Hi, several cable-repair contractors have asked us for a work-class ROV that buries cable with water jets: it swims down on its umbilical, settles over the cable and jets it in. Each buys one and runs it from a ship with a few technicians, so whatever wears or breaks has to come off at sea with hand tools and the deck crane. We'd build four a year to order. We're a plate-welding and machining yard, and our boring head reaches only 150 mm. Aim for €1.1 million to build one, and at most €60,000 for tooling that only this vehicle needs.

It works at 2,000 m, IP68, in soft clay and loose sand. The jets run at 6 bar and must reach at least 0.9 m into the seabed, on either side of a cable up to 50 mm thick; the end of the jet tool must bear 1,500 N. I want 7 kN of push in still water, both ahead and sideways. It should float level when the power goes, and take 150 kg (weight in water) of the customer's own gear. Keep it under 6 t in air. With the tool stowed it has to fit a hangar bay 4.3 m long, 2.6 m wide and 3.4 m high.

The ship's side is fixed. Supply is 3 kV, and we plan on 155 kW installed on board. The umbilical is 38 mm, armoured, with fibres, and its potted end has a free nut, M72 x 2. The docking head closes round a 160 mm lifting bullet with a 124 mm neck; the neck is 45 mm high and starts 135 mm below the nose. The lift point must take a 160 kN snatch, and the vehicle has to swing freely at least 25° each way, in pitch and in roll.

**Design reasoning**

**1. What the sea, the ship and the landing ask**
At 2,000 m the pressure is 1,025 × 9.81 × 2,000 = 20.1 MPa. I expect 5,100 kg in air, so a 160 kN snatch is 3.2 times the weight; I take it up to 30° off plumb. For a hard landing I assume twice the weight on two diagonal skid ends: 100 kN on four arch feet, 25 kN each.

**2. Jets that fold, so that the vehicle can stand**
The vehicle is 3,090 mm high to the top of the umbilical's bend restrictor. Fixed legs reaching 0.9 m lower would make it 3.99 m, and the bay gives 3.4 m. So two legs hinge 300 mm above the ground, stow level between the skids and swing down 80°. Their tips, 1,350 mm from the hinge, reach 1,350 × sin 80° − 300 = 1,030 mm into the seabed.

**3. Foam above, machinery below**
Float on top and heavy machinery underneath keep the vehicle upright without power. About 4.2 m³ of syntactic foam at 435 kg/m³ lifts 4.2 × (1,025 − 435) = 2,480 kg. One block would weigh 1.8 t; four modules of about 460 kg suit a deck crane and need smaller moulds. Thick foam doesn't cure in one pour, so each module is a cast shell with side walls from about 45 mm thick, filled with routed 100 mm slabs. Five M16 rods hold it, and laminate sleeves take their clamping. Four bonded M16 sockets in its top take eye bolts for lifting.

**4. A lift joint that the umbilical runs through**
A bullet fixed to the frame would take a side pull at its nose, 1.53 m above the upper deck. Two crossed axes bring that down to 0.97 m at the upper one. A through pin would block the umbilical's core and need a 222 mm bore, so four short 50 mm pins stand between a welded box and a hollow cross inside it. Each bore goes 89 mm deep from its own side, within the boring head's reach. In a plumb pull a pin carries 80 kN at 80,000 / (50 × 36) = 44 MPa on its bushes; led 30° to the side, the pull puts 69 + 80 × 100 / 136 = 128 kN on one of them, at 71 MPa. These parts are duplex 1.4462, yield 450 MPa. Pins in insulating bushes tie the tower to aluminium webs on the lift beams.

**5. Eight like thrusters on one oil supply**
Each thruster takes 95 N m at 1,700 rpm, or 17 kW. Eight electric drives would need eight inverters in dry housings that stand 20 MPa. The price aim decides: one 150 kW oil-filled motor, two pumps and a proportional valve for each thruster.
- A 300 mm propeller in a duct could ideally give 4.4 kN from 17 kW; I count on 3 kN.
- Two thrusters ahead and two sideways would give 6 kN each way, too little. Four at 45° give 4 × 3 × 0.707 = 8.5 kN in both directions.
- Four more work vertically, two ahead of the float and two in 400 mm openings through it. The 360 mm ducts lift out there.
- The motor's 32 cm³ at 95 N m needs 187 bar of the 250 available. It drives directly, with no reducer. Two 7208 bearings, back to back, take the thrust.
- The 100 × 40 × 8 mm pylon sees 3 kN × 225 mm, or 18 MPa.

**6. Sharing 150 kW**
All eight at full speed would ask 8 × 32 × 1,700 = 435 L/min; the 180 cm³ pump gives 319 at most. I accept that: the level four need 218, and the controller serves depth first. While jetting, the thruster pump is turned down from 140 to 110 kW as the tool pump takes its 40.

**7. Cutting soil without breaking the legs**
Thirty screw-in nozzles of 6.5 mm pass 1,900 L/min at 32 m/s. The legs stand 198 mm apart in the clear, and their flange screws stay 64 mm above the ground.

A 63/32 mm cylinder at 85 bar pushes with 26.5 kN and pulls with 19.7. On the 190 mm lever's least arm, 145 mm, that raises with 3,850 N m and lowers with 2,860. The tip load asks 1,500 × 1.35 = 2,025 N m. A load-holding valve is the brake.

If a leg snags astern, a bronze pin with two 12 mm necks should part near 68 kN, well above the cylinder's push. A stirrup then catches the cylinder, and a rope lets the ship raise the legs before landing.

**8. One dry pod, and oil where it will do**
Oil kept 0.5 bar over the sea needs no thick walls, so valves, terminations and junctions sit in oil-filled boxes. The controller, multiplexer, gyro and 24 V supply need air. Their 240 × 20 mm tube of 6061-T6 sees 2 × 20.1 × 120² / (120² − 100²) = 132 MPa at its bore, about half its yield.

**9. A frame made by plate cutters**
Laser-cut 5052 plate with fillet welds needs no dies. The upper frame has 15 mm decks, 12 mm girders, 20 mm lift beams and 30 mm lift webs; the lower deck is 20 mm. Eight posts join the two with screws, so the upper half lifts off the machinery. Posts and pylons have holes and flood. Thick HDPE strips take the skids' wear. The arches are 30 mm. With a 200 mm strip of deck as its flange, each sees 25,000 × 345 / 122,500 = 70 MPa at its lower edge by the keel girder in the hard landing. At 20 mm it would see roughly 100, more than the 80 or so at which 5052 yields beside a weld. That landing is to be tested.

**10. Looking round at the bow**
Two bought 20 N m actuators, with gear, brake and encoder, pan and tilt a 1.5 kg camera. Even 0.1 m off its axis the camera would need only 1.5 N m.

**Making**
- Frame: laser-cut, its 30 mm plates by water jet, welded, then drilled and painted. Earth threads are tapped after painting.
- Posts, pylons, leg tubes and sleeves: sawn stock.
- Lift parts: cut plate and turned bar, welded on mandrels, then bored from each side.
- Ducts, housings, seal covers and shafts: turned. Propellers: investment-cast bronze, then bored and broached.
- Valve manifolds and box walls: milled from plate.
- Float: shells cast in knock-down moulds with 1° of draft on the inside.
- Bought: motors, pumps, valves, cylinder, cooler, sensors, connectors and anodes.

**Assembly and service**
1. Bolt skids and belly sensors to the lower frame, then power pack, water pump, transformer and compensators.
2. Add the bench-built valve packs, boxes and pod.
3. Pin the cylinder, hang the jet manifold on its swivels and bolt on legs and feed pipe.
4. Lower the upper frame and screw its feet from below.
5. Fit lift tower, gimbal and bullet, and proof-load them.
6. Screw on the thrusters, then the bow sensors.
7. Run hoses and cables, strapped to posts and beams. Each thruster has two work hoses and a drain.
8. Lower the float modules and tighten their rods.
9. Feed the umbilical's core down through the bullet, fill and bleed the oil, and trim in harbour.

At sea a thruster comes off with four M10 screws and three hoses, its position kept by two dowels. Nozzles unscrew, and jet legs unbolt at a flange.

**Check against the brief**
The model doesn't yet have two changes due before release: stronger lift beams and a stronger water pump.
- Depth 2,000 m and IP68: to be pressure-tested; so far only the pod's tube is worked out, and its caps must follow before they are machined.
- Jet reach 0.9 m: met, 1.03 m. How well it trenches in each soil is to be tested.
- 50 mm cable: met, 198 mm between the legs.
- 6 bar: met at the pump, missed at the jets; the jets' 32 m/s takes about 5.2 bar of it, and the pipes lose some. The pump must make up that loss, so its size and drive are to be worked out anew.
- 1,500 N at the tip: met, 2,025 N m against the cylinder's 2,860. The leg's 101.6 × 12 mm tube sees 2,025,000 / 67,900 = 30 MPa, or about 90 at a nozzle's hole, and 316 yields at about 200.
- Push 7 kN: 8.5 kN expected; to be tested.
- Floats level: to be tested. The reserve is thin, an estimated 41 kg. In water the 30 mm webs and arches weigh about 27 kg more than 20 mm ones would, and the lifting sockets add 3. A float 2,200 mm wide would leave 18 − 30 = −12 kg, so it is 2,240 mm wide, which lifts 0.09 × 590 = 53 kg more. What the lift beams and water pump still need must stay within the reserve, or the foam must grow again.
- 150 kg of gear: met by weight. Eight 22 kg lead weights come off the skids, about 160 kg in water; gear far from the middle needs trim of its own.
- Under 6 t: 5.1 t estimated; to be weighed.
- Bay: met, 3.84 × 2.34 × 3.09 m.
- 3 kV and 155 kW installed: met, 150 kW motor and 5 kVA transformer. Losses come on top, so the ship must supply 37 A three-phase for the motor, and 1.7 A single-phase for the transformer; the buyer has yet to confirm that it can.
- Umbilical nut and docking neck: met, M72 × 2, and a 160 mm bullet whose 124 mm neck is 45 mm high and starts 135 mm below the nose.
- Swing 25°: met, 30° to the stops.
- 160 kN: missed, by the lift beams. At the aluminium webs' roots a 30° sideways snatch would give an estimated 72 MPa in 20 mm plate, and 5052 beside a weld yields at about 80. That is too close for a 5 t lift, so the webs are 30 mm, for 72 × 20 / 30 = 48 MPa. But led 30° ahead or astern, the pull puts 69 + 80 × 1.0 / 0.6 = 202 kN on one 20 mm lift beam. If the posts carry all of it, 101 × 0.4 = 40 kN m bend the beam beside each web. Even with a 150 mm strip of deck as its flange, it then sees 40,000,000 / 299,000 = 134 MPa at its lower edge. It needs a lower flange, and hoses pass 6 mm beneath: the flange's size, its welds and the hoses' new way must be worked out before release. Then the lift is to be proof-loaded.
- Hand tools and deck crane: met for thrusters, nozzles and legs. A float module lifted by one edge would tip, so each has its four sockets spread round its centre of gravity. If the ship's heave doubles its 460 kg and only two sockets bear, each takes 4,500 N, or 4,500 / (π × 36 × 40) = 1 MPa on its bond. That bond must be proof-loaded before release, and lifting the modules off at sea is to be tested. For pumps, power motor and valves it isn't shown: their way out past posts and hoses must still be worked out.
- Boring reach 150 mm: met in the welded lift parts, 89 mm.
- Cost and tooling: not costed, so neither €1.1 million nor €60,000 is shown. Bought parts, yard hours, float moulds and propeller tooling must be priced before the first order. Shared hydraulics, eight like thrusters, cut plate and stock sections serve both.

design.py (build123d, millimetres) builds the pieces and their assembly, and ends with product, the parts list, where each made piece names the folder of its shop programs. Its other words: bodies: what moves as one, the first standing still; joins: how the copies of a body hold; joints: a tree, each at 0 in the pose drawn; holds_by: the pair that keeps a setting, or hand, or load; stops: copies that meet at the end of a range; loops: pins that close a linkage; cables: drawn only; order: each copy with the way it comes from, and how far; show: about six seconds of the product at work; digs: goes into the ground; yearly: how many are made in a year; spec: the ratings, loads, sizes and flows of such a product; drives: what moves each axis; tools: tool points with their payload; balances: it walks, flies, swims or balances. Part 1 of 6:

FILE: design.py
"""Work-class jet trenching ROV: foam deck, aluminium frame, eight hydraulic thrusters, lift gimbal and jet tool."""

from collections import defaultdict, namedtuple
from functools import cache
from math import cos, hypot, radians, sin, sqrt, tan

from build123d import *


# The bow is -x, port is -y, and the lift point is the z axis.
UP, DOWN, AFT, FORE, STARBOARD, PORT = (0, 0, 1), (0, 0, -1), (1, 0, 0), (-1, 0, 0), (0, 1, 0), (0, -1, 0)
SIDES = (-1, 1)
STANDING = (Align.CENTER, Align.CENTER, Align.MIN)
HANGING = (Align.CENTER, Align.CENTER, Align.MAX)

# ---------------------------------------------------------------- float
DECK_Z = 2100  # height over the skids
FLOAT_H = 700
FLOAT_Z = DECK_Z - FLOAT_H
BOW, STERN, HALF_BEAM, STERN_CUT = 1520, 1720, 1120, 570
CORNER_R, EDGE_R, CROWN_R = 120, 50, 400
CROWN_RUN, CROWN_DROP = 200, 40
SEAM, FOAM_DENSITY = 2, 435  # kg/m3, for 2000 m
NOTCH_X, NOTCH_Y, NOTCH_R = 1410, 560, 20
WELL_X, WELL_Y = 280, 160
OPENING_X, OPENING_Y, OPENING_D, OPENING_LIP = 885, 790, 400, 30
RODS = [(95, 340, 75), (490, 85, 75), (95, 740, 90), (1290, 115, 90), (1285, 655, 90)]  # x, y and recess, in each module
RECESS_DEPTH, ROD_LENGTH, ROD_PROUD = 70, FLOAT_H, 30
SLEEVE_D, SLEEVE_WALL, SLEEVE_PLAY = 30, 5, 0.25
SLEEVE_LENGTH = FLOAT_H - RECESS_DEPTH
BROAD_D, BROAD_BORE, BROAD_T = 66, 17, 6
SOCKET_MIDDLES, SOCKET_SPREAD, SOCKET_D, SOCKET_H = {-1: (745, 580), 1: (805, 515)}, (360, 220), 36, 40  # four lifting sockets round each module's centre of gravity
SHELL_WALL, CORE_T, CORE_LAYERS = 45, 100, 6  # a cast shell on routed cores, as thick foam doesn't cure in one
CORE_SPLIT, CORE_GAP, CORE_R, CORE_THROAT = 560, 5, 12, 280  # the gap takes up the casting's scatter, and is filled with syntactic paste
FLOAT_DRAFT, POCKET_H = 1, CORE_T * CORE_LAYERS + CORE_GAP
POCKET_LEAN, OPENING_LEAN = (h * tan(radians(FLOAT_DRAFT)) for h in (POCKET_H, FLOAT_H))
RIM_X, RIM_Y, RIM_T = 320, 200, 4
RIM_SCREW_X, RIM_SCREW_Y, INSERT_D, INSERT_H = 302, 110, 14, 20
LINER_T, LINER_DEPTH, LINER_PLAY = 3, 200, 3

# ---------------------------------------------------------------- lift joint
PITCH_Z, ROLL_Z, SWING = DECK_Z + 165, DECK_Z + 265, 30
LIFT_T, LIFT_EYE_T, LIFT_GAP, LIFT_PLAY = 20, 40, 3, 0.6
GIMBAL_IN, GIMBAL_DROP, CHEEK_R = 91, 50, 50  # inside faces of the box
EAR_Y, EAR_H, YOKE_R, YOKE_H, YOKE_TOP_R = 120, 15, 55, 75, 50
TRUNNION_D, TRUNNION_Z, TRUNNION_PLAY, BULLET_FLAT_L = 60, 45, 0.3, 120  # from the bullet's foot
GIMBAL_TOP = ROLL_Z - EAR_Y * sin(radians(SWING))  # the yoke's ears stop here
LUG_R = GIMBAL_IN * cos(radians(SWING)) - GIMBAL_DROP * sin(radians(SWING))  # the cheeks stop on the lugs' necks
LUG_Y = GIMBAL_IN - LIFT_GAP
LUG_IN = LUG_Y - LIFT_EYE_T  # inside faces of lugs and yoke
CROSS_HALF, CROSS_SEAT, RIB_DROP, RIB_H = LUG_IN - LIFT_GAP, 23, 10, 45  # the block inside the box
FLARE_R, FLARE_L, FLARE_SLOT = 200, 85, 42  # the middle line of its throat, from halfway between the axes
LUG_NECK, LUG_SHOULDER, LUG_FILLET, LUG_Z = 105, 160, 25, DECK_Z - 525  # foot
TIE_X, TIE_T, TIE_DROP, TIE_H, TIE_R = 28, 12, 68, 160, 6  # between the lugs' necks
LUG_X = 150  # shoulders narrowed to the mill's travel
TOWER_PINS = [(x, LUG_Z + z) for x in (-85, 85) for z in (60, 220)]
LUG_WINDOW_D, LUG_WINDOW_Z, WEB_X, WEB_TOP = 130, DECK_Z - 140, WELL_X - 10, LUG_Z + 305
BRACE_X, BRACE_Z, BRACE_H = 170, 1480, 400
SPACER_X, SPACER_H, ISOLATOR_T, TOWER_BUSH_T, GLUE_GAP = 132, 520, 2, 3, 0.2
PIN_D, PIN_HEAD_D, PIN_HEAD_T, BUSH_D, BUSH_FLANGE_D = 50, 56, 4, 58, 72
PIN_L, PIN_PLAY, PIN_LOCK, PIN_STUD, BUSH_L = 88, 0.06, 34, 30, 18  # the locking screws stand PIN_LOCK off the middle
STUD_KEY, STUD_KEY_DEPTH = 8, 8  # a hexagon key in its tip holds a pin while its nut is turned
BULLET_D = 160
BULLET_H, BULLET_NOSE_D, BULLET_CONE, BULLET_BORE, BULLET_MOUTH_R = 490, 124, 100, 40, 12
LATCH_Z, LATCH_H, LATCH_D = 310, 45, 124
ARMOUR_THREAD, ARMOUR_PITCH, ARMOUR_GRIP, ARMOUR_H, ARMOUR_FLATS, ARMOUR_NUT_H = 72, 2, 40, 160, 75, 30
POT_D, POT_L, POT_NECK_D = 68, 75, 48  # the socket in which the armour's wires are potted
ARMOUR_THREAD_L, POT_FLOOR = ARMOUR_GRIP + 6, ARMOUR_GRIP + POT_L + 2
KEEPER_T, KEEPER_PCD, KEEPER_PLAY = 10, 102, 0.5

# ---------------------------------------------------------------- upper frame
UPPER_T, GIRDER_T, GIRDER_H, BEAM_T, BEAM_H = 15, 12, 130, 20, 240
GIRDER_Z = FLOAT_Z - UPPER_T
MOUNT_Z = GIRDER_Z - 70
FRAME_BOW, FRAME_STERN, FRAME_Y, FRAME_CUT, DECK_LIP, DECK_JOINT = 1500, 1650, 1040, 530, 10, 620
GIRDER_Y, BEAM_X = 565, 300  # outer face of the long girders, middle of the lift beams
WEB_Y, WEB_T = LUG_Y + ISOLATOR_T, 30
LIGHTENING_D, LIGHTENING_PITCH, WINDOW_R = 70, 150, 40
EDGE_BREAK = 0.25  # brushed onto the cut edges that hands and hoses meet
POST, CORNER_POST_W, POST_WALL, POST_R, FOOT, FOOT_T, FOOT_BOLT = 100, 130, 10, 15, 200, 20, 78
MID_POST = (BEAM_X + (BEAM_T + POST) / 2, GIRDER_Y - GIRDER_T - POST / 2)
CORNER_POST = (1090, 470)
KNEE_L = 170  # knees and tie beam stand behind the vertical thrusters' pylons
RAIL_D, RAIL_WALL, RAIL_R, RAIL_Y, RAIL_REACH, FLOOD_D = 80, 6, 240, 985, 520, 8
BUMPER_L, BUMPER_H, BUMPER_T, BUMPER_GRIP, BUMPER_XS = 600, 100, 130, 40, (-975, 675)  # they stand 50 or more beyond the foam

# ---------------------------------------------------------------- lower frame and skids
LOWER_Z, LOWER_T, LOWER_X, LOWER_Y, LOWER_CUT = 560, 20, 1470, 740, 200
UNDER_Z = LOWER_Z - LOWER_T
KEEL_Y, KEEL_H, CENTRE_BEAM_X, ARCH_XS, ARCH_T, ARCH_HOLE_D = 505, 110, 145, (1055, 1165), 30, 50
ARCH_X = sum(ARCH_XS) / 2
SKID_Y, SKID_Z, SKID_TOP_W, SKID_TOP_L, SKID_WEB_Y = 850, 190, 170, 2520, 60
SOLE_T, SOLE_W, SOLE_X, SOLE_TIP, SOLE_RISE, SOLE_R = 8, 260, 1230, 250, 35, 16
WEAR_T, WEAR_W, WEAR_L, WEAR_GAP, WEAR_GRIP, WEAR_LEAD_IN = 40, 250, 796, 6, 14, 45  # three lengths to a skid; 14 may wear off before a screw's head rubs
WEAR_XS, WEAR_SCREWS = [k * (WEAR_L + WEAR_GAP) for k in (-1, 0, 1)], [(x, y) for x in (-280, 0, 280) for y in (-98, 98)]
WEAR_HOLE_D, WEAR_RECESS_D = 13.5, 26  # 40 K move the end holes 1.4 on their M10 screws
PAD_L, PAD_W, PAD_T, PAD_BOLTS, LEG_W = 260, 170, 15, (105, 30), 140
TRIM_L, TRIM_W, TRIM_H, TRIM_BOLT = 300, 110, 60, 100
STERN_TRIM_X, STERN_TRIM_Y, STERN_TRIM_LAYERS = 1295, 505, 3  # this lead levels the vehicle
TRIM_XS = (-810, -290, 490, 810)  # this, on the skids, leaves it just afloat; a payload takes the place of the nearest weights
ANODE_L, ANODE_W, ANODE_H, ANODE_XS = 140, 60, 30, (-900, -150, 300, 900)
BUTTON_D, BUTTON_H = 48, 30  # the anodes of thrusters and pod
SKID_ANODE_X, BEAM_ANODE_Y = 0, 950
CABLE_WAYS, CABLE_WAY_D, GROMMET_T = [(-500, 110), (510, 110), (510, -110)], 90, 4

# ---------------------------------------------------------------- thruster, about its own z with the propeller at 0
PROP_D, PROP_PITCH, BLADES, BLADE_SPAN, BLADE_ROOT_T, BLADE_TIP_T, BLADE_LAND = 300, 340, 4, 57, 18, 5, 2
BLADE_RISE, BLADE_FILLET = PROP_PITCH * BLADE_SPAN / 720, 3
HUB_D, HUB_H, HUB_BORE, KEY_W, KEY_H, KEY_L, KEY_DEPTH = 70, 70, 25, 8, 7, 50, 4  # key DIN 6885 A
DUCT_D, DUCT_H, DUCT_THROAT, DUCT_MOUTH, DUCT_FLAT, DUCT_PCD = 360, 160, 306, 328, 60, 344
SPIDER_T, SPIDER_ARM, GUARD_T, GUARD_MESH, GUARD_BAR = 10, 22, 4, 52, 6
SPIDER_Z = -DUCT_H / 2 - SPIDER_T
COVER_D, COVER_T, COVER_PCD, COVER_SPIGOT, BOSS_D, BOSS_H = 120, 12, 100, 14, 84, 48
HOUSING_Z, HOUSING_L, HOUSING_D, HOUSING_BORE, NOSE_L, TAPER_L = SPIDER_Z - COVER_T, 171, 146, 44, 18, 30
MOTOR_Z = HOUSING_Z - HOUSING_L
BEARING_BORE, BEARING_D, BEARING_W, RACE_D, SPACER_W = 40, 80, 18, 57, 8  # a matched pair of 7208, back to back
FRONT_BEARING_Z = HOUSING_Z - COVER_SPIGOT - SPACER_W - BEARING_W
REAR_BEARING_Z = FRONT_BEARING_Z - BEARING_W
SHAFT_NUT_D, SHAFT_NUT_H, SHAFT_NUT_PITCH, SHAFT_THREAD_L, TAIL_D = 58, 11, 1.5, 13, 38
SEAL_D, SEAL_Z, SEAL_SEAT_H, SEAL_HEAD_L, SEAL_ROOM_D, SEAL_GRIP = 58, -58, 10, 35, 62, 0.5  # EN 12756 size 40; its faces meet at SEAL_Z
SHAFT_TIP, SHAFT_TAIL, SOCKET_BORE, SOCKET_L, SOCKET_KEY, SOCKET_KEY_TOP = 66, MOTOR_Z + 12, 25, 42, 8, 15.8
PILOT_D, PILOT_H, MOTOR_PCD, MOTOR_FLANGE, MOTOR_FLANGE_T, MOTOR_D, MOTOR_L = 100, 9, 125, 118, 14, 100, 165  # ISO 3019-2 size 100
FLAT_X, FLAT_L, PYLON_Z, REACH = 55, 123, -215, 225
PYLON_W, PYLON_T, PYLON_WALL, PYLON_R = 100, 40, 8, 12
MOUNT_L, MOUNT_W, MOUNT_T, MOUNT_SCREW, MOUNT_DOWEL, DRIVER_HOLE_D = 114, 96, 15, (25, 36), (8, 20), 12
LEVEL_THRUSTER_Z, BOW_THRUSTER_Y = 1030, 720
THRUSTER_PORTS = [(72, y, MOTOR_Z - z) for y, z in ((-15, 135), (15, 135), (0, 90))]  # A, B and case drain

# ---------------------------------------------------------------- jet tool
JET_X, JET_Z, JET_SWING, JET_REACH, JET_LEG_Y = -550, 300, 80, 1350, 150
MANIFOLD_D, MANIFOLD_WALL, MANIFOLD_L = 140, 10, 560
PIPE_D, PIPE_WALL, FEED_R, FEED_LEG, FEED_RISE = 88.9, 5.5, 200, 150, 640  # 3 inch schedule 40
LEG_D, LEG_WALL, PIPE_PLAY = 101.6, 12, 0.4  # 155 MPa with the full thrust on one tip
FLANGE_D, FLANGE_PCD, FLANGE_T, FLANGE_SETBACK = 190, 150, 20, 4  # EN 1092-1 DN80 PN6
GASKET_T, GASKET_SET, WATER_BORE = 2, 1.7, 80
STUB_FROM, STUB_TO, TIP_L = 44, 190, 50
LEG_FROM = STUB_TO + GASKET_SET
NOZZLE_THREAD, NOZZLE_PITCH, NOZZLE_D, NOZZLE_L, NOZZLE_SUNK, NOZZLE_KEY, NOZZLE_KEY_DEPTH = 20, 1.5, 26, 16, 0.5, 10, 4
NOZZLE_INLET, JET_BORE = 14, 6.5
NOZZLE_FROM, NOZZLE_STEP, NOZZLES_IN_ROW = 340, 140, 7  # from the pivot; lowered, the legs enter the seabed at 305
JET_HUB_L, JET_HUB_BORE, JOURNAL_D, HANGER_Y, HANGER_W, HANGER_BORE, SWIVEL_T = 55, 120, 105, 340, 300, 112, 20
GUSSET_X, JET_BUSH_L, JET_PLAY, JOURNAL_PLAY, SEAL_LAND_D, SWIVEL_CORD = 140, 25, 1, 0.6, 106, 5  # the journals bear half a degree of tilt
LEVER_R, LEVER_T, EYE_R, EYE_W, RAM_PIN_D, RAM_BUSH_D, RAM_BUSH_L = 190, 15, 32, 34, 25, 32, 30
SHEAR_NECK_D, SHEAR_NECK_W = 12, 2
RAM_STROKE, RAM_SHUT = 2 * LEVER_R * sin(radians(JET_SWING / 2)), 500
RAM_Z = JET_Z + LEVER_R * cos(radians(JET_SWING / 2))
RAM_EYE_X = JET_X - RAM_STROKE / 2
ANCHOR_X = RAM_EYE_X + RAM_SHUT + RAM_STROKE
RAM_PORTS = [(-110, 62, 24), (-150, 62, 24), (-70, 62, 24)]  # cap side, rod side and transducer, from the anchor pin
RAM_D, RAM_BARREL_L, RAM_KNEE_Y, RAM_KNEE_L = 80, 395, 40, 450  # the jet levers swing clear of the barrel's nose when the shear pin has parted
STIRRUP_X, STIRRUP_W, STIRRUP_BAR, STIRRUP_GAP = -165, 140, 25, 8
LINE_Y, LINE_EYE_D, LINE_EYE_R, LINE_SLACK = 225, 30, 6, 330  # the retrieval line
FAIRLEAD_BORE, FAIRLEAD_R, FAIRLEAD_PROUD, EYE_BOLT_AT = 20, 10, 10, (-1430, 275)
EYE_BOLT_BORE, EYE_BOLT_D, EYE_BOLT_H, EYE_BOLT_L = 35, 63, 62, 27  # DIN 580 M16
PUMP_X, PUMP_Y, VOLUTE_D, VOLUTE_H, PUMP_EYE_D = JET_X - 170, -170, 400, 140, 170
STRAINER_D, STRAINER_FROM, STRAINER_H = 300, 90, 300
PUMP_Z = JET_Z + FEED_RISE
FEED_Y = -(HANGER_Y + BEAM_T + SWIVEL_T)
PUMP_FEET = [(x, y) for x in (-140, 140) for y in (-90, 90)]
PUMP_PORTS = [(95, -25, -270), (95, 25, -270), (95, 0, -220), (110, 0, -150)]  # A, B, case drain and pressure sensor

# ---------------------------------------------------------------- hydraulics
CHANNEL_W, CHANNEL_H, CHANNEL_WALL, CHANNEL_L, CHANNEL_X, MOTOR_FOOT_Y, MOTOR_FOOT_T = 100, 50, 8, 740, 225, 280, 30
POWER_Z, POWER_D, POWER_L = LOWER_Z + 270, 400, 840
PUMP_PILOT, PUMP_PCD, PUMP_FLANGE_T = 160, 200, 22  # ISO 3019-2 size 160
THRUSTER_PUMP_L, TOOL_PUMP_L, THRUSTER_PUMP_W, TOOL_PUMP_W = 400, 270, 210, 160
BOX_L, BOX_W, PACK_W, BOX_WALL, BOX_R, BOX_H, BOX_LEDGE, LID_T, LID_FRAME_T, BASE_T = 324, 224, 270, 22, 32, 120, 6, 20, 3, 25
BOX_CORD, BOX_GROOVE, BOX_GROOVE_DEPTH, BLEED_AT = 3, 4, 2.3, (-110, -60)
BOX_SEAL_IN, BOX_SCREW_IN, BOX_SCREW_X, BOX_SCREW_GRIP, BOX_DOWEL = 17, 7, 120, 18, (6, 16)  # O-rings and screws, from the wall's outside
DOWEL_SLOT_L, DOWEL_SLOT_W = 8, 6.1  # a wall takes one dowel in a reamed hole, and the other in a slot that points at it
BLOCK_L, BLOCK_W, BASE_W, BLOCK_H = BOX_L + 2 * BOX_LEDGE, PACK_W + 2 * BOX_LEDGE, BOX_W + 2 * BOX_LEDGE, 85
BOX_FEET = [(x, y) for x in (-130, 130) for y in (-80, 80)]
STATIONS, VALVE_H, VALVE_L = (-75, -25, 25, 75), 50, 215
VALVE_SCREWS = [(-15.5, -21.5), (15.5, -21.5), (-16.25, 19), (16.25, 19)]  # ISO 4401-03
VALVE_P, VALVE_A, VALVE_BORE, VALVE_SLANT = 10.4, 8.75, 7, 10  # ISO 4401-03
WORK_PORT_Z, WORK_WAY_D, WORK_WAY_END, GALLERY_D, GALLERY_Y, GALLERY_Z, GALLERY_L = 63, 13, 10, 24, 17, 25, 240
VALVE_SENSE, SENSE_BORE, SENSE_SLANT, SENSE_Z = (-14, 30.5), 5, 25, 40  # each valve's load-sense port, and the gallery that gathers them
SENSE_SPOT, SENSE_SPOT_DEPTH = 6, 2  # a flat square to each of those slanted ways, on which its drill starts
SENSE_AFT, SENSE_FORE = (12, 120), (20, 200)  # the gallery is drilled from both ends: diameter and depth
DRIVER_L, DRIVER_W, DRIVER_Y, DRIVER_Z, BOARD_T, BOARD_INSET = 240, 80, -10, 70, 1.6, 6
DRIVER_LINK_X, TERMINAL_Z = 96, 4  # keyed plugs along the starboard edge
PACK_X, PACK_YS = 750, (-385, 385, 0)  # port thrusters, starboard thrusters, tools
TERMINATION_AT, JUNCTION_AT, CONNECTOR_Z, STRIP_L, STRIP_W, STRIP_H = (-720, 235), (-720, 615), 50, 220, 60, 70
TERMINATION_XS, JUNCTION_XS = (-60, 60), (-94, -60, -26, 26, 60, 94)
GLAND_Y, TRAY_SIZE, TRAY_AT, TRAY_SCREW, TRAY_FOOT = 58, (100, 20, 70), (74, 54), 40, (16, 3)  # the umbilical's gland, and the tray for its fibres
OUTLET_L, OUTLET_W, OUTLET_Y, OUTLET_POST = 240, 120, 48, (40, 18)  # the junction box's board, with a plug under each connector and posts behind its fuses
COMPENSATORS = [(x, y) for x in (-370, 370) for y in (-230, 0, 230)]
COMPENSATOR_D, COMPENSATOR_H, FILTER_X, FILTER_Y, FILTER_D, FILTER_H = 140, 360, 1090, 110, 120, 320
DRAIN_AT, DRAIN_L, DRAIN_W, DRAIN_H, DRAIN_Z, DRAIN_SCREW = (470, 690), 340, 50, 60, 38, 140
DRAIN_XS = [32 * (k - 3.5) for k in range(8)]
PANEL_AT, PANEL_W, PANEL_H, PANEL_FOOT, PANEL_T = (560, -730), 80, 400, 95, 10
PANEL_ZS = [90 + 55 * k for k in range(6)]
COOLER_X, COOLER_SIZE, COOLER_HEADER_H, COOLER_TUBES, COOLER_TUBE_D, COOLER_PITCH, COOLER_FOOT = 1530, (160, 360, 720), 65, (11, 25), 10, 14, (55, 200)
MONITOR_Y, MONITOR_SIZE, MONITOR_FOOT, HUNG_FLANGE_T = -640, (300, 100, 70), 170, 10
Elbow = namedtuple("Elbow", "thread pitch grip flats reach rise bore spot seat", defaults=(None,))  # ISO 6149-1 ports: spot face, and mouth and depth of the O-ring's cone
SMALL_ELBOW = Elbow(14, 1.5, 10, 19, 34, 30, 6, 25, (15.8, 2.4))
WORK_ELBOW = Elbow(22, 1.5, 13, 27, 30, 36, 12, 33, (23.8, 2.4))
MAIN_ELBOW = Elbow(27, 2, 16, 32, 34, 44, 18, 40, (29.4, 3.1))
CONNECTOR, POWER_CONNECTOR, POD_CONNECTOR = Elbow(16, 1.5, 32, 22, 40, 40, 0, 28), Elbow(24, 1.5, 32, 36, 48, 60, 0, 44), Elbow(16, 1.5, 14, 22, 50, 0, 0, 0)
GLAND = Elbow(32, 1.5, 32, 41, 44, 0, 24, 48)

# ---------------------------------------------------------------- pod and sensors
POD_X, POD_Z, POD_D, POD_WALL, POD_L, POD_SEAT_D, CAP_T, CAP_SPIGOT, CAP_PCD = 1300, LOWER_Z + 160, 240, 20, 640, 201, 25, 32, 221
POD_PORT_XS, POD_PORT_Y = (-60, -20, 20, 60), 30
SADDLE_Y, SADDLE_L, SADDLE_H, SADDLE_T, SADDLE_SCREW, BAND_T, BAND_SCREW, BAND_GAP = 230, 340, 100, 40, 60, 5, 152, 2
BAND_RUBBER, BAND_RUBBER_SET = 3, 2.5
CHASSIS_L, CHASSIS_W, CHASSIS_T, CHASSIS_LIP, CHASSIS_Y = 410, 172, 4, 40, -50  # its long edges rest on the tube's bore
PROBE_AT, CHASSIS_EARTH_ATS, CAP_EARTH_AT, CAP_ANODE_AT, BOX_EARTH_AT, BOX_EARTH_Y = (28, 0), [(30, 60), (280, -68)], (-80, -30), (0, -60), (0, 62), 20
DECK_EARTHS = [(-480, TERMINATION_AT[1] + BOX_EARTH_Y), (CAP_EARTH_AT[0] - POD_X, -420)]
CONTROLLER_L, CONTROLLER_W, CONTROLLER_X, CONTROLLER_Z = 150, 110, 125, 12
CONTROLLER_HEADERS, HEADER_H = [(-30, -20), (0, -45), (-58, 0), (45, -45), (58, 0), (45, 35), (7, 17), (20, 42)], 12  # sensors, valves, depth, supply, multiplexer, gyro, leak probe, insulation
MUX_X, GYRO_X, INSULATION_Y, UNIT_SCREW, SUPPLY_SCREW, SUPPLY_BASE_T = 255, 350, -64, 30, (72, 38), 8
RESERVOIR_L = 700
TRANSFORMER_X, TRANSFORMER_SIZE, TRANSFORMER_FEET = -1050, (170, 380, 360), [(x, y) for x in (-50, 50) for y in (-140, 140)]
BAR_X, BAR_Z, BAR_L, BAR_W, BAR_H, BAR_WALL, BAR_R = -1465, DECK_Z - 65, 1100, 80, 60, 4, 8
UPRIGHT, UPRIGHT_Y, UPRIGHT_FOOT, UPRIGHT_SCREW, UPRIGHT_FLOOD = 50, 485, (70, 140, 12), 50, 15
SONAR_Y, SONAR_SIZE, SONAR_SCREW, FLASHER_Y = 315, (150, 270, 190), 90, 520
LAMP_D, LAMP_L, LAMP_ZS, STERN_LAMP_Y, JET_LAMP_Y = 76, 120, (1540, 1650), 300, 420
CAMERA_D, CAMERA_L, CAMERA_SCREW, JET_CAMERA_AT, STERN_CAMERA_AT = 70, 180, 55, (850, -180), (1350, 0)
DOPPLER_AT, ALTIMETER_AT = (-1320, 0), (-1320, -340)
PAN_X, TONGUE_W, ACTUATOR_D, ACTUATOR_H, OUTPUT_H, ACTUATOR_SCREW, OUTPUT_SCREW = -1650, 140, 90, 100, 12, 30, 18
HEAD_T, HEAD_W, HEAD_Y, TILT_H = 6, 90, 130, 130
HEAD_LOOP = 225  # the head's two leads loop this far aft of its axes, 10 clear of the float
PAN_Z = FLOAT_Z + ACTUATOR_H + OUTPUT_H

# ---------------------------------------------------------------- holes
COARSE = {3: 0.5, 4: 0.7, 5: 0.8, 6: 1, 8: 1.25, 10: 1.5, 12: 1.75, 16: 2, 20: 2.5}
CLEAR = {3: 3.4, 4: 4.5, 5: 5.5, 6: 6.6, 8: 9, 10: 11, 12: 13.5, 16: 17.5, 20: 22}
SPOT_DEPTH, SEAT_ANGLE, DOWEL_FIT = 1, 15, 0.02
Bore = namedtuple("Bore", "at along d depth thread pitch thread_depth sink reamed spot spot_depth seat", defaults=(0, 0, 0, 0, False, 0, 0, None))


def drilled(points, d, depth, along=DOWN, sink=0, reamed=False):
    return [Bore(tuple(p), tuple(along), d, depth, sink=sink, reamed=reamed) for p in points]


def tapped(points, size, depth, along=DOWN, pitch=None):
    """Threads of that depth, drilled two pitches deeper."""
    pitch = pitch or COARSE[size]
    return [Bore(tuple(p), tuple(along), round((size - pitch) * 20) / 20, depth + 2 * pitch, size, pitch, depth) for p in points]


def through_tapped(points, size, thickness, along=DOWN, pitch=None):
    return tapped(points, size, thickness + 2 * (pitch or COARSE[size]), along, pitch)


def clearance(points, size, thickness, along=DOWN, countersunk=False):
    return drilled(points, CLEAR[size], thickness + 1, along, sink=2.24 * size * countersunk)


def spot_faced(holes, d, depth=SPOT_DEPTH):
    """The same holes, starting on the floor of a spot face or counterbore."""
    return [h._replace(at=tuple(a + depth * w for a, w in zip(h.at, h.along)), spot=d, spot_depth=depth) for h in holes]


def port(points, fitting, along, depth=None):
    """The thread that takes a fitting, under its spot face and the cone for its O-ring."""
    holes = [h._replace(seat=fitting.seat) for h in tapped(points, fitting.thread, depth or fitting.grip + 2.5 * fitting.pitch, along, fitting.pitch)]
    return spot_faced(holes, fitting.spot) if fitting.spot else holes


def dowel_holes(points, d, length, along, tight):
    """Reamed for half of a dowel, which is pressed into one piece and slides into the other."""
    return drilled(points, d - DOWEL_FIT if tight else d + DOWEL_FIT, length / 2 + 2, along, reamed=True)


def mouths(holes):
    return [h.at for h in holes]


def level(points, z):
    return [(x, y, z) for x, y in points]


def ring(pcd, count, start=45):
    return [(pcd / 2 * cos(radians(a)), pcd / 2 * sin(radians(a))) for a in (start + 360 * k / count for k in range(count))]


def mirrored(x, y):
    return [(sx * x, sy * y) for sx in SIDES for sy in SIDES]


def around(centre, points):
    return [(centre[0] + x, centre[1] + y) for x, y in points]


def drill(holes):
    """Cuts holes into the part that is being built; like holes are one feature."""
    alike = defaultdict(list)
    for hole in holes:
        alike[hole._replace(at=None)].append(Plane(hole.at, z_dir=hole.along))
    for hole, places in alike.items():
        r, major = hole.d / 2, max(hole.thread, hole.d) / 2
        mouth = [(hole.sink / 2, 0), (major, hole.sink / 2 - major)] if hole.sink else [(major, 0)]
        if hole.seat:
            wide, deep = hole.seat
            narrow = wide / 2 - deep * tan(radians(SEAT_ANGLE))
            mouth = [(wide / 2, 0), (narrow, deep), (major, deep + narrow - major)]
        above = [(hole.spot / 2, -hole.spot_depth - 2), (hole.spot / 2, 0)] if hole.spot else [(mouth[0][0], -1)]
        thread = [(major, hole.thread_depth), (r, hole.thread_depth)] if hole.thread else []
        with BuildPart(mode=Mode.PRIVATE) as tool:
            turned([(0, above[0][1]), *above, *mouth, *thread, (r, hole.depth), (0, hole.depth + 0.6 * r)])
        with Locations(*places):
            add(tool.part, mode=Mode.SUBTRACT)


def turned(profile, mode=Mode.ADD):
    """Revolves a half section of (radius, z) points about z."""
    with BuildSketch(Plane.XZ, mode=Mode.PRIVATE) as half:
        Polygon(*profile, align=None)
    revolve(half.sketch, Axis.Z, mode=mode)


def rounds(*steps, mode=Mode.ADD):
    """Coaxial cylinders, each (diameter, from z, to z)."""
    for d, z0, z1 in steps:
        with Locations((0, 0, min(z0, z1))):
            Cylinder(d / 2, abs(z1 - z0), align=STANDING, mode=mode)


def stubs(tips, way, d, length):
    """Hose tails or sockets that end at these points."""
    with Locations(*[Plane(tip, z_dir=way) for tip in tips]):
        Cylinder(d / 2, length, align=HANGING)


def break_edges(plate, *bores):
    """Chamfers the cut edges on both faces of a plate, or both ends of a tube."""
    rims = plate.edges().filter_by(Plane.XY)
    chamfer(rims - rims.filter_by(GeomType.CIRCLE).filter_by(lambda rim: any(abs(2 * rim.radius - d) < 0.01 for d in bores)), EDGE_BREAK)


def lighten(xs, y, d=LIGHTENING_D):
    with Locations(*[(x, y) for x in xs]):
        Circle(d / 2, mode=Mode.SUBTRACT)


def windows(*sizes):
    """Lightening windows, each (x, y, length, width)."""
    for x, y, length, width in sizes:
        with Locations((x, y)):
            RectangleRounded(length, width, WINDOW_R, mode=Mode.SUBTRACT)


def symmetric(half):
    """An outline from its right half."""
    return [*half, *[(-x, y) for x, y in reversed(half) if x]]


def both_sides(half):
    """An outline from its starboard half."""
    return [*[(x, -y) for x, y in half], *reversed(half)]


def corners(sketch, *points):
    return [v for v in sketch.vertices() if any(hypot(v.X - x, v.Y - y) < 0.01 for x, y in points)]


def row(first, count, pitch=LIGHTENING_PITCH):
    return [first + pitch * k for k in range(count)]


def box_section(w, h, wall, r, length, holes=()):
    with BuildPart() as tube:
        with BuildSketch():
            RectangleRounded(w, h, r)
            RectangleRounded(w - 2 * wall, h - 2 * wall, r - wall, mode=Mode.SUBTRACT)
        extrude(amount=length)
        drill(holes)
    return tube.part


def round_tube(d, wall, length, holes=()):
    with BuildPart() as tube:
        with BuildSketch():
            Circle(d / 2)
            Circle(d / 2 - wall, mode=Mode.SUBTRACT)
        extrude(amount=length)
        drill(holes)
    return tube.part


Angle = namedtuple("Angle", "foot upright width t corner")


def bent_angle(size, holes=()):
    """Sheet bent once at an inside radius of 1.5 t: the foot lies along x, the upright along z, the heel at the origin."""
    with BuildPart() as angle:
        with BuildSketch(Plane.XZ) as section:
            Polygon((0, 0), (size.foot, 0), (size.foot, size.t), (size.t, size.t), (size.t, size.upright), (0, size.upright), align=None)
            fillet(corners(section, (0, 0)), 2.5 * size.t)
            fillet(corners(section, (size.t, size.t)), 1.5 * size.t)
        extrude(amount=size.width / 2, both=True)
        tips = angle.edges().filter_by(Axis.Z).group_by(Axis.X)[-1] + angle.edges().filter_by(Axis.X).group_by(Axis.Z)[-1]
        fillet(tips, size.corner)
        chamfer(angle.edges().filter_by(lambda edge: round(edge.length, 3) not in (size.t, size.width)), EDGE_BREAK)
        drill(holes)
    return angle.part


# ================================================================ float
@cache
def float_body():
    """All four modules as one, with the sloped and rolled edge."""
    with BuildPart() as body:
        for z, inset in ((0, 0), (FLOAT_H - CROWN_DROP, 0), (FLOAT_H, CROWN_RUN)):
            with BuildSketch(Plane.XY.offset(z)) as plan:
                Polygon(*both_sides([(-BOW, HALF_BEAM), (STERN - STERN_CUT, HALF_BEAM), (STERN, HALF_BEAM - STERN_CUT)]), align=None)
                if inset:
                    offset(amount=-inset, kind=Kind.INTERSECTION)
                fillet(plan.vertices(), CORNER_R)
        loft(ruled=True)
        fillet(body.edges().filter_by_position(Axis.Z, FLOAT_H - CROWN_DROP - 1, FLOAT_H - CROWN_DROP + 1), EDGE_R)
        fillet(body.faces().sort_by(Axis.Z)[-1].edges(), CROWN_R)
    return body.part


def core_plan(end, inset):
    """The room inside a starboard module; end is -1 at the bow and 1 at the stern, and x counts from the lift point."""
    side = HALF_BEAM - inset
    if end > 0:
        cut = STERN + HALF_BEAM - STERN_CUT - inset * sqrt(2)
        far = [(STERN - inset, inset), (STERN - inset, cut - STERN + inset), (cut - side, side)]
    else:
        far = [(NOTCH_X - inset, inset), (NOTCH_X - inset, NOTCH_Y + inset), (BOW - inset, NOTCH_Y + inset), (BOW - inset, side)]
    with BuildSketch(mode=Mode.PRIVATE) as plan:
        Polygon((inset, WELL_Y + inset), (WELL_X + inset, WELL_Y + inset), (WELL_X + inset, inset), *far, (inset, side), align=None)
        if end > 0:
            with Locations((OPENING_X, OPENING_Y)):
                Circle(OPENING_D / 2 + OPENING_LEAN + inset, mode=Mode.SUBTRACT)
                Rectangle(CORE_THROAT + 2 * (inset - SHELL_WALL), HALF_BEAM, align=(Align.CENTER, Align.MIN), mode=Mode.SUBTRACT)
            fillet([v for v in plan.vertices() if v.Y < HALF_BEAM / 2 and v.X < OPENING_X], CORE_R)
        else:
            fillet(corners(plan, far[-1]), CORNER_R - inset)
            fillet(corners(plan, (WELL_X + inset, WELL_Y + inset), far[1]), CORE_R)
    return plan.sketch


def core_room(end):
    plans = [Pos(0, 0, z) * core_plan(end, SHELL_WALL + lean) for z, lean in ((0, 0), (POCKET_H, POCKET_LEAN))]
    return loft([plan if end > 0 else plan.mirror(Plane.YZ) for plan in plans], ruled=True, mode=Mode.PRIVATE)


def socket_places(end, side=1):
    """Flush with the module's flat top, so that an eye bolt's collar seats on them."""
    return [(end * x, side * y, FLOAT_H - SOCKET_H) for x, y in around(SOCKET_MIDDLES[end], mirrored(*SOCKET_SPREAD))]


@cache
def float_casting(end):
    """Pocket, opening and recesses have draft; the upright outer faces are formed by mould sides that are taken off."""
    with BuildPart() as module:
        add(float_body())
        with Locations((end * SEAM / 2, SEAM / 2, -1)):
            Box(2 * STERN, 2 * HALF_BEAM, 2 * FLOAT_H, align=(Align.MIN if end > 0 else Align.MAX, Align.MIN, Align.MIN), mode=Mode.INTERSECT)
        with BuildSketch():
            Rectangle(2 * WELL_X, 2 * WELL_Y)
            with Locations((-BOW, 0)):
                RectangleRounded(2 * (BOW - NOTCH_X), 2 * NOTCH_Y, NOTCH_R)
        extrude(amount=FLOAT_H + 1, mode=Mode.SUBTRACT)
        for x, y, recess in RODS:
            with Locations((end * x, y, FLOAT_H - RECESS_DEPTH)):
                Cone(recess / 2 - RECESS_DEPTH * tan(radians(FLOAT_DRAFT)), recess / 2, RECESS_DEPTH + 1, align=STANDING, mode=Mode.SUBTRACT)
        with Locations((end * RIM_SCREW_X, RIM_SCREW_Y, FLOAT_H - INSERT_H)):
            Cylinder(INSERT_D / 2 + 0.1, 2 * INSERT_H, align=STANDING, mode=Mode.SUBTRACT)
        if end > 0:
            with Locations((OPENING_X, OPENING_Y, 0)):
                Cone(OPENING_D / 2 + OPENING_LEAN, OPENING_D / 2, FLOAT_H + 1, align=STANDING, mode=Mode.SUBTRACT)
            on_lip = lambda p: abs(hypot(p.X - OPENING_X, p.Y - OPENING_Y) - OPENING_D / 2) < 2 and p.Z > FLOAT_H - CROWN_DROP
            fillet([e for e in module.edges() if on_lip(e @ 0) and on_lip(e @ 0.5) and on_lip(e @ 1)], OPENING_LIP)
        with Locations(*socket_places(end)):
            Cylinder(SOCKET_D / 2 + 0.1, SOCKET_H + 1, align=STANDING, mode=Mode.SUBTRACT)
        add(core_room(end), mode=Mode.SUBTRACT)
    return module.part


def sleeve_holes(end, side=1):
    return drilled([(end * x, side * y, SLEEVE_LENGTH) for x, y, _ in RODS], SLEEVE_D + SLEEVE_PLAY, SLEEVE_LENGTH - POCKET_H + 1)


@cache
def float_module(end):
    casting = float_casting(end)
    with BuildPart() as module:
        add(casting)
        drill(sleeve_holes(end))
    return module.part


def port_side(starboard):
    with BuildPart() as module:
        add(mirror(starboard, Plane.XZ, mode=Mode.PRIVATE))
    return module.part


def make_starboard_bow_float():
    return float_module(-1)


def make_starboard_stern_float():
    return float_module(1)


def make_port_bow_float():
    return port_side(float_module(-1))


def make_port_stern_float():
    return port_side(float_module(1))


def float_core(end, keep):
    with BuildPart() as core:
        with BuildSketch():
            add(core_plan(end, SHELL_WALL + POCKET_LEAN + CORE_GAP))
            with Locations((CORE_SPLIT, 0)):
                Rectangle(STERN, HALF_BEAM, align=(keep, Align.MIN), mode=Mode.INTERSECT)
                Rectangle(CORE_GAP, 2 * HALF_BEAM, mode=Mode.SUBTRACT)
            with Locations(*[(x, y) for x, y, _ in RODS]):
                Circle(SLEEVE_D / 2 + CORE_GAP, mode=Mode.SUBTRACT)
        extrude(amount=CORE_T)
    return core.part


def make_centre_core():
    return float_core(-1, Align.MAX)


def make_bow_core():
    return float_core(-1, Align.MIN)


def make_stern_core():
    return float_core(1, Align.MIN)


def make_sleeve():
    return round_tube(SLEEVE_D, SLEEVE_WALL, SLEEVE_LENGTH)


def make_broad_washer():
    return round_tube(BROAD_D, (BROAD_D - BROAD_BORE) / 2, BROAD_T)


WELL_RIM_HOLES = clearance(level(mirrored(RIM_SCREW_X, RIM_SCREW_Y), RIM_T), 6, RIM_T)
LINER_X, LINER_Y = WELL_X - LINER_PLAY, WELL_Y - LINER_PLAY
WELL_LINER = Angle(2 * LINER_X - LINER_T, 2 * LINER_Y - LINER_T, LINER_DEPTH, LINER_T, 2)


def make_well_rim():
    with BuildPart() as rim:
        with BuildSketch():
            RectangleRounded(2 * RIM_X, 2 * RIM_Y, 15)
            RectangleRounded(2 * (LINER_X - LINER_T), 2 * (LINER_Y - LINER_T), 1.5 * LINER_T, mode=Mode.SUBTRACT)
        extrude(amount=RIM_T)
        break_edges(rim)
        drill(WELL_RIM_HOLES)
    return rim.part


def make_well_liner():
    return bent_angle(WELL_LINER)


# ================================================================ lift joint, of duplex stainless 1.4462 with a yield of 450 MPa
LUG_TOOLING_HOLES = clearance([(s * 35, z - PITCH_Z, LIFT_EYE_T) for s in SIDES for z in (DECK_Z - 30, LUG_Z + 140)], 6, LIFT_EYE_T)  # hold it for boring


def make_lift_lug():
    """About the pitch pin. 160 kN led 30 degrees athwartships puts 110 MPa in its neck above the ties, and 205 if one lug takes all the side load."""
    neck, shoulder = (LUG_R, -LUG_NECK), (LUG_X, -LUG_SHOULDER)
    with BuildPart() as lug:
        with BuildSketch() as plan:
            Polygon(*symmetric([(LUG_X, LUG_Z - PITCH_Z), shoulder, neck, (LUG_R, 0)]), align=None)
            fillet(corners(plan, *symmetric([neck, shoulder])), LUG_FILLET)
            Circle(LUG_R)
            Circle(BUSH_D / 2, mode=Mode.SUBTRACT)
            lighten([0], LUG_WINDOW_Z - PITCH_Z, LUG_WINDOW_D)
            with Locations(*around((0, -PITCH_Z), TOWER_PINS)):
                Circle(PIN_D / 2, mode=Mode.SUBTRACT)
        extrude(amount=LIFT_EYE_T)
        break_edges(lug, BUSH_D, PIN_D)
        drill(LUG_TOOLING_HOLES)
    return lug.part


def make_lug_spacer():
    with BuildPart() as spacer:
        with BuildSketch():
            Rectangle(2 * LUG_IN, SPACER_H)
            with GridLocations(1, LIGHTENING_PITCH, 1, 3):
                Circle(25, mode=Mode.SUBTRACT)
        extrude(amount=LIFT_T)
        break_edges(spacer)
    return spacer.part


def make_lug_tie():
    """Two of them box the lugs' necks in, close under the cross; the edges beside the umbilical's core are round."""
    with BuildPart() as tie:
        with BuildSketch():
            Rectangle(2 * LUG_IN, TIE_H)
        extrude(amount=TIE_T)
        fillet(tie.edges().filter_by(Axis.X).group_by(Axis.Z)[-1], TIE_R)
    return tie.part


def make_isolator():
    """Keeps the stainless lugs off the aluminium; it is also the shim, picked to suit the gap between the welded webs."""
    with BuildPart() as sheet:
        with BuildSketch():
            with Locations((0, LUG_Z - GIRDER_Z)):
                RectangleRounded(2 * LUG_X, WEB_TOP - LUG_Z, 5, align=(Align.CENTER, Align.MIN))
            with Locations(*around((0, -GIRDER_Z), TOWER_PINS)):
                Circle(PIN_D / 2, mode=Mode.SUBTRACT)
        extrude(amount=ISOLATOR_T)
    return sheet.part


CHEEK_HOLES = drilled([(PIN_LOCK, PITCH_Z - ROLL_Z, LIFT_T)], 11, LIFT_T + 1)  # lets a locking screw and its driver in


def make_gimbal_cheek():
    """About the roll pin."""
    half, foot = GIMBAL_IN + LIFT_T, PITCH_Z - GIMBAL_DROP - ROLL_Z
    with BuildPart() as cheek:
        with BuildSketch():
            with BuildLine():
                Polyline((-half, GIMBAL_TOP - ROLL_Z), (-half, foot), (half, foot), (half, GIMBAL_TOP - ROLL_Z))
                crown = CenterArc((0, 0), CHEEK_R, 0, 180, mode=Mode.PRIVATE)
                flanks = [Line((s * half, GIMBAL_TOP - ROLL_Z), tangent_point((s * half, GIMBAL_TOP - ROLL_Z), CHEEK_R, s)) for s in SIDES]
                ThreePointArc(flanks[0] @ 1, crown @ 0.5, flanks[1] @ 1)
            make_face()
            Circle(PIN_D / 2, mode=Mode.SUBTRACT)
        extrude(amount=LIFT_T)
        break_edges(cheek, PIN_D)
        drill(CHEEK_HOLES)
    return cheek.part


def tangent_point(point, radius, turn):
    """Where a line from the point touches a circle about the origin; turn is 1 anticlockwise from the point."""
    x, y = point
    along, across = radius**2 / (x * x + y * y), turn * radius * sqrt(x * x + y * y - radius**2) / (x * x + y * y)
    return (along * x - across * y, along * y + across * x)


def make_gimbal_side():
    """About the pitch pin."""
    with BuildPart() as side:
        with BuildSketch():
            with Locations((0, -GIMBAL_DROP)):
                Rectangle(2 * GIMBAL_IN, GIMBAL_TOP - PITCH_Z + GIMBAL_DROP, align=(Align.CENTER, Align.MIN))
            Circle(PIN_D / 2, mode=Mode.SUBTRACT)
        extrude(amount=LIFT_T)
        break_edges(side, PIN_D)
    return side.part


CROSS_RISE = ROLL_Z - PITCH_Z
CROSS_TOP = CROSS_RISE + CROSS_HALF
CROSS_SEATS = [seat for s in SIDES for seat in (((0, s * CROSS_HALF, 0), (0, s, 0)), ((s * CROSS_HALF, 0, CROSS_RISE), (s, 0, 0)))]  # mouth, and the way out
PITCH_LOCKS = [h for s in SIDES for h in through_tapped([(s * CROSS_HALF, s * PIN_LOCK, 0)], 6, CROSS_HALF - PIN_D / 2 + 1, (-s, 0, 0))]
ROLL_LOCKS = [h for s in SIDES for h in through_tapped([(s * PIN_LOCK, -s * CROSS_HALF, CROSS_RISE)], 6, CROSS_HALF - PIN_D / 2 + 1, (0, s, 0))]


def flare(way, swing):
    """Cuts the cross's throat from halfway between the axes to one end: a slot whose round ends move apart along arcs."""
    middle, r = Vector(0, 0, CROSS_RISE / 2), BULLET_BORE / 2
    with BuildSketch(Plane(middle, swing, Vector(swing).cross(Vector(way))), mode=Mode.PRIVATE) as between:
        Rectangle(2 * FLARE_R, FLARE_R / 2, align=(Align.CENTER, Align.MIN))
        with GridLocations(2 * FLARE_R, 1, 2, 1):
            Circle(FLARE_R, mode=Mode.SUBTRACT)
    for side in (Vector(swing) * s for s in SIDES):
        with BuildSketch(Plane(middle, side, way), mode=Mode.PRIVATE) as end:
            Circle(r)
            Rectangle(r, 2 * r, align=(Align.MIN, Align.CENTER), mode=Mode.INTERSECT)
        revolve(end.sketch, Axis(middle + side * FLARE_R, Vector(way).cross(side)), SWING + 10, mode=Mode.SUBTRACT)
    extrude(between.sketch, r, both=True, mode=Mode.SUBTRACT)


def make_gimbal_cross():
    """About the pitch pins. It carries the inner ends of all four pins in blind seats. The umbilical's core runs through a smooth throat,
    which flares toward each end the way that the core swings there, and bends it over no less than eight times its diameter."""
    with BuildPart() as cross:
        with BuildSketch(Plane.XY.offset(-GIMBAL_DROP)):
            Rectangle(2 * CROSS_HALF, 2 * CROSS_HALF)
        extrude(amount=GIMBAL_DROP + CROSS_TOP)
        for way, swing in ((DOWN, AFT), (UP, STARBOARD)):
            flare(way, swing)
            with Locations(Plane(Vector(0, 0, CROSS_RISE / 2) + Vector(way) * FLARE_L, swing, way)):
                Box(2 * CROSS_HALF, FLARE_SLOT, CROSS_HALF, align=STANDING, mode=Mode.SUBTRACT)
        with Locations(*[Plane(at, z_dir=way) for at, way in CROSS_SEATS]):
            Cylinder(PIN_D / 2, CROSS_SEAT, align=HANGING, mode=Mode.SUBTRACT)
        drill(PITCH_LOCKS + ROLL_LOCKS)
    return cross.part


def make_gimbal_rib():
    with BuildPart() as rib:
        with BuildSketch():
            Rectangle(GIMBAL_IN - CROSS_HALF, RIB_H, align=(Align.CENTER, Align.MIN))
        extrude(amount=LIFT_T)
    return rib.part


def make_yoke_leg():
    """About the roll pin. It lies on a flat of the bullet and hangs on a trunnion there, which would carry it with no weld at all: 80 kN shears that with 28 MPa.
    The whole side load of 80 kN bends one leg with 140 MPa at the bullet's foot."""
    top = YOKE_H + TRUNNION_Z
    x, y = tangent_point((EAR_Y, EAR_H - top), YOKE_TOP_R, 1)
    with BuildPart() as leg:
        with BuildSketch():
            Polygon(*symmetric([(EAR_Y, 0), (EAR_Y, EAR_H), (x, y + top)]), align=None)
            Circle(YOKE_R)
            Circle(BUSH_D / 2, mode=Mode.SUBTRACT)
            with Locations((0, top)):
                Circle(YOKE_TOP_R)
                Circle((TRUNNION_D + TRUNNION_PLAY) / 2, mode=Mode.SUBTRACT)
        extrude(amount=LIFT_EYE_T)
        break_edges(leg, BUSH_D, TRUNNION_D + TRUNNION_PLAY)
    return leg.part


KEEPER_SCREWS = ring(KEEPER_PCD, 5)

BULLET_HOLES, KEEPER_HOLES = tapped(level(KEEPER_SCREWS, BULLET_H), 8, 18), clearance(level(KEEPER_SCREWS, KEEPER_T), 8, KEEPER_T)


def make_keeper_plate():
    """Locks the armour termination's nut to the bullet; five holes and six flats meet every 12 degrees."""
    with BuildPart() as plate:
        with BuildSketch():
            Circle(BULLET_NOSE_D / 2)
            RegularPolygon((ARMOUR_FLATS + KEEPER_PLAY) / 2, 6, major_radius=False, mode=Mode.SUBTRACT)
        extrude(amount=KEEPER_T)
        break_edges(plate)
        drill(KEEPER_HOLES)
    return plate.part


def make_bullet():
    """The armour's socket drops into its nose, under a nut. The yoke's legs go over two trunnions, which are left standing as its flats are milled."""
    r, nose, bore = BULLET_D / 2, BULLET_NOSE_D / 2, BULLET_BORE / 2
    thread, core, thread_z, floor = ARMOUR_THREAD / 2, (ARMOUR_THREAD - ARMOUR_PITCH) / 2, BULLET_H - ARMOUR_THREAD_L, BULLET_H - POT_FLOOR
    with BuildPart() as bullet:
        turned([(bore, 0), (r - 2, 0), (r, 2), (r, BULLET_H - BULLET_CONE), (nose, BULLET_H), (thread, BULLET_H), (thread, thread_z), (core, thread_z),
                (core, floor), (bore + 3, floor), (bore, floor - 3)])
        fillet(bullet.edges().group_by(Axis.Z)[0].sort_by(SortBy.RADIUS)[0], BULLET_MOUTH_R)
        groove(LATCH_D, BULLET_D, LATCH_Z, LATCH_H)  # the docking head's latch plates close in here
        with BuildPart(mode=Mode.PRIVATE) as flats:
            with BuildSketch(Plane.XZ):
                for s in SIDES:
                    Polygon(*[(s * x, z) for x, z in ((LUG_IN, 0), (LUG_Y, 0), (LUG_Y, BULLET_FLAT_L + LIFT_EYE_T), (LUG_IN, BULLET_FLAT_L))][::s], align=None)
            extrude(amount=r, both=True)
            with Locations((0, 0, TRUNNION_Z)):
                Cylinder(TRUNNION_D / 2, 2 * LUG_Y, rotation=(0, 90, 0), mode=Mode.SUBTRACT)
        add(flats.part, mode=Mode.SUBTRACT)
        drill(BULLET_HOLES)
    return bullet.part


def groove(root_d, outer_d, z, width):
    turned([(root_d / 2, z), (outer_d / 2 + 1, z), (outer_d / 2 + 1, z + width), (root_d / 2, z + width)], Mode.SUBTRACT)


GREASE_Z = -LIFT_T - LIFT_GAP - LIFT_EYE_T / 2  # between the two bushes of an eye
LIFT_PIN_HOLES = ([h._replace(depth=PIN_HEAD_T - GREASE_Z + 2) for h in tapped([(0, 0, PIN_HEAD_T)], 6, 9)] + drilled([(PIN_D / 2, 0, GREASE_Z)], 4, PIN_D / 2, FORE)
                  + drilled([(PIN_D / 2, 0, PIN_LOCK - GIMBAL_IN - LIFT_T)], CLEAR[6], 7, FORE))
TOWER_PIN_L = 2 * (WEB_Y + WEB_T + TOWER_BUSH_T) + 0.5


def stud_end(shoulder_r, z, size, length):
    """Half section of a threaded end below a shoulder at z, from the tip's middle outward."""
    return [(0, z - length), (size / 2 - 1.5, z - length), (size / 2, z - length + 1.5), (size / 2, z), (shoulder_r - 1, z), (shoulder_r, z + 1)]


def make_lift_pin():
    """In double shear between box and cross: 80 kN bears on it with 45 MPa. A screw in the cross holds it, and it is greased through its head."""
    shank, head = (PIN_D - PIN_PLAY) / 2, PIN_HEAD_D / 2
    with BuildPart() as pin:
        turned([(0, -PIN_L), (shank - 1, -PIN_L), (shank, 1 - PIN_L), (shank, 0), (head, 0), (head, PIN_HEAD_T - 1), (head - 1, PIN_HEAD_T), (0, PIN_HEAD_T)])
        drill(LIFT_PIN_HOLES)
    return pin.part


def make_grease_nipple():
    with BuildPart() as nipple:
        with BuildSketch():
            RegularPolygon(3.5, 6, major_radius=False)
        extrude(amount=3)
        rounds((6, -6, 0))
        drill(drilled([(0, 0, 3)], 2, 2, sink=5))
    return nipple.part


def studded_pin(shank_d, length, head_d, head_t):
    """As turned, with an M16 stud for its nut, and in the stud's tip the hole that is broached for a key."""
    shank, head, tip = shank_d / 2, head_d / 2, -length - PIN_STUD
    with BuildPart(mode=Mode.PRIVATE) as pin:
        turned([*stud_end(shank, -length, 16, PIN_STUD), (shank, 0), (head, 0), (head, head_t - 1), (head - 1, head_t), (0, head_t)])
        groove(13, 16, -length - 4.15, 4.15)
        rounds((STUD_KEY, tip, tip + STUD_KEY_DEPTH + 2), mode=Mode.SUBTRACT)
    return pin.part


def keyed(blank):
    with BuildPart() as pin:
        add(blank)
        key_socket(blank.bounding_box().min.Z + STUD_KEY_DEPTH, STUD_KEY + 0.1, STUD_KEY_DEPTH + 1)
    return pin.part


def tower_pin_blank():
    return studded_pin(PIN_D - 0.2, TOWER_PIN_L, PIN_HEAD_D, PIN_HEAD_T)


def make_tower_pin():
    """Through both webs and both lugs. It carries in shear, so its nut only retains it and has no torque to keep."""
    return keyed(tower_pin_blank())


def flanged_bush(bore, outside, length, flange_d, flange_t, lead_in=1):
    r, seat = bore / 2, outside / 2
    with BuildPart() as bush:
        turned([(r, -length), (seat - 0.5, -length), (seat, 1.5 - length), (seat, 0), (flange_d / 2, 0), (flange_d / 2, flange_t), (r + lead_in, flange_t), (r, flange_t - lead_in)])
    return bush.part


def make_lift_bush():
    """Its bore closes to size as it is pressed in."""
    return flanged_bush(PIN_D + 0.1, BUSH_D + 0.09, BUSH_L, BUSH_FLANGE_D, LIFT_GAP - LIFT_PLAY)


def make_tower_bush():
    """Keeps a tower pin off the aluminium. It is bonded into the web with the pin through it, which brings all eight into line."""
    return flanged_bush(PIN_D, BUSH_D, WEB_T - 0.5, BUSH_FLANGE_D, TOWER_BUSH_T)


def rod_holes(x0, x1):
    return through_tapped([(x, y, UPPER_T) for a, b, _ in RODS for x, y in mirrored(a, b) if x0 < x < x1], 16, UPPER_T)


DECK_Y = FRAME_Y + DECK_LIP
BAR_SCREWS = [(BAR_X, s * UPRIGHT_Y + t * UPRIGHT_SCREW) for s in SIDES for t in SIDES]
PAN_SCREWS = [(PAN_X, s * ACTUATOR_SCREW) for s in SIDES]
BOW_DECK_HOLES = rod_holes(-FRAME_BOW, -DECK_JOINT) + through_tapped(level(BAR_SCREWS, UPPER_T), 10, UPPER_T) + clearance(level(PAN_SCREWS, UPPER_T), 8, UPPER_T)
COOLER_SCREWS, MONITOR_SCREWS = around((COOLER_X, 0), mirrored(*COOLER_FOOT)), around((0, MONITOR_Y), [(s * MONITOR_FOOT, 0) for s in SIDES])
MID_DECK_HOLES = rod_holes(-DECK_JOINT, DECK_JOINT) + through_tapped(level(MONITOR_SCREWS, UPPER_T), 8, UPPER_T)
STERN_DECK_HOLES = rod_holes(DECK_JOINT, FRAME_STERN) + through_tapped(level(COOLER_SCREWS, UPPER_T), 12, UPPER_T)
HAWSE_X, HAWSE_Y, HAWSE_L, HAWSE_W = -1458, 270, 200, 44  # the light bar's cables come up here


def make_bow_deck():
    tip, tongue = PAN_X - TONGUE_W / 2 + 10, TONGUE_W / 2
    with BuildPart() as deck:
        with BuildSketch() as plan:
            Polygon(*both_sides([(tip, tongue), (-FRAME_BOW, tongue), (-FRAME_BOW, DECK_Y), (-DECK_JOINT, DECK_Y)]), align=None)
            fillet(corners(plan, *both_sides([(tip, tongue), (-FRAME_BOW, tongue)])), WINDOW_R)
            windows(*[(-830, s * 270, 300, 440) for s in SIDES], *[(-920, s * 800, 480, 340) for s in SIDES], (-1130, 0, 160, 600))
            with Locations((HAWSE_X, -HAWSE_Y), (HAWSE_X, HAWSE_Y)):
                SlotOverall(HAWSE_L, HAWSE_W, rotation=90, mode=Mode.SUBTRACT)
        extrude(amount=UPPER_T)
        break_edges(deck)
        drill(BOW_DECK_HOLES)
    return deck.part


def make_mid_deck():
    with BuildPart() as deck:
        with BuildSketch():
            Rectangle(2 * DECK_JOINT, 2 * DECK_Y)
            RectangleRounded(2 * WEB_X + 10, 2 * (WEB_Y + WEB_T) + 1, 4, mode=Mode.SUBTRACT)
            windows(*[(x, y, 220, 240) for x, y in mirrored(465, 280)], *[(x, y, 220, 340) for x, y in mirrored(465, 800)], *[(0, s * 900, 440, 160) for s in SIDES])
        extrude(amount=UPPER_T)
        break_edges(deck)
        drill(MID_DECK_HOLES)
    return deck.part


def make_stern_deck():
    end = FRAME_STERN + DECK_LIP
    with BuildPart() as deck:
        with BuildSketch():
            Polygon(*both_sides([(DECK_JOINT, DECK_Y), (end - FRAME_CUT, DECK_Y), (end, DECK_Y - FRAME_CUT)]), align=None)
            for side in SIDES:
                lighten([OPENING_X], side * OPENING_Y, OPENING_D)
            windows(*[(830, s * 270, 300, 440) for s in SIDES], (1130, 0, 160, 600), *[(1480, s * 350, 200, 200) for s in SIDES])
        extrude(amount=UPPER_T)
        break_edges(deck)
        drill(STERN_DECK_HOLES)
    return deck.part


def girder(x0, x1, lightening, holes=(), depth=GIRDER_H, t=GIRDER_T):
    """A perforated plate that hangs from y = 0."""
    with BuildPart() as plate:
        with BuildSketch():
            with Locations((x0, 0)):
                Rectangle(x1 - x0, depth, align=(Align.MIN, Align.MAX))
            lighten(lightening, -depth / 2, LIGHTENING_D if depth >= GIRDER_H else 50)
        extrude(amount=t)
        break_edges(plate)
        drill(holes)
    return plate.part
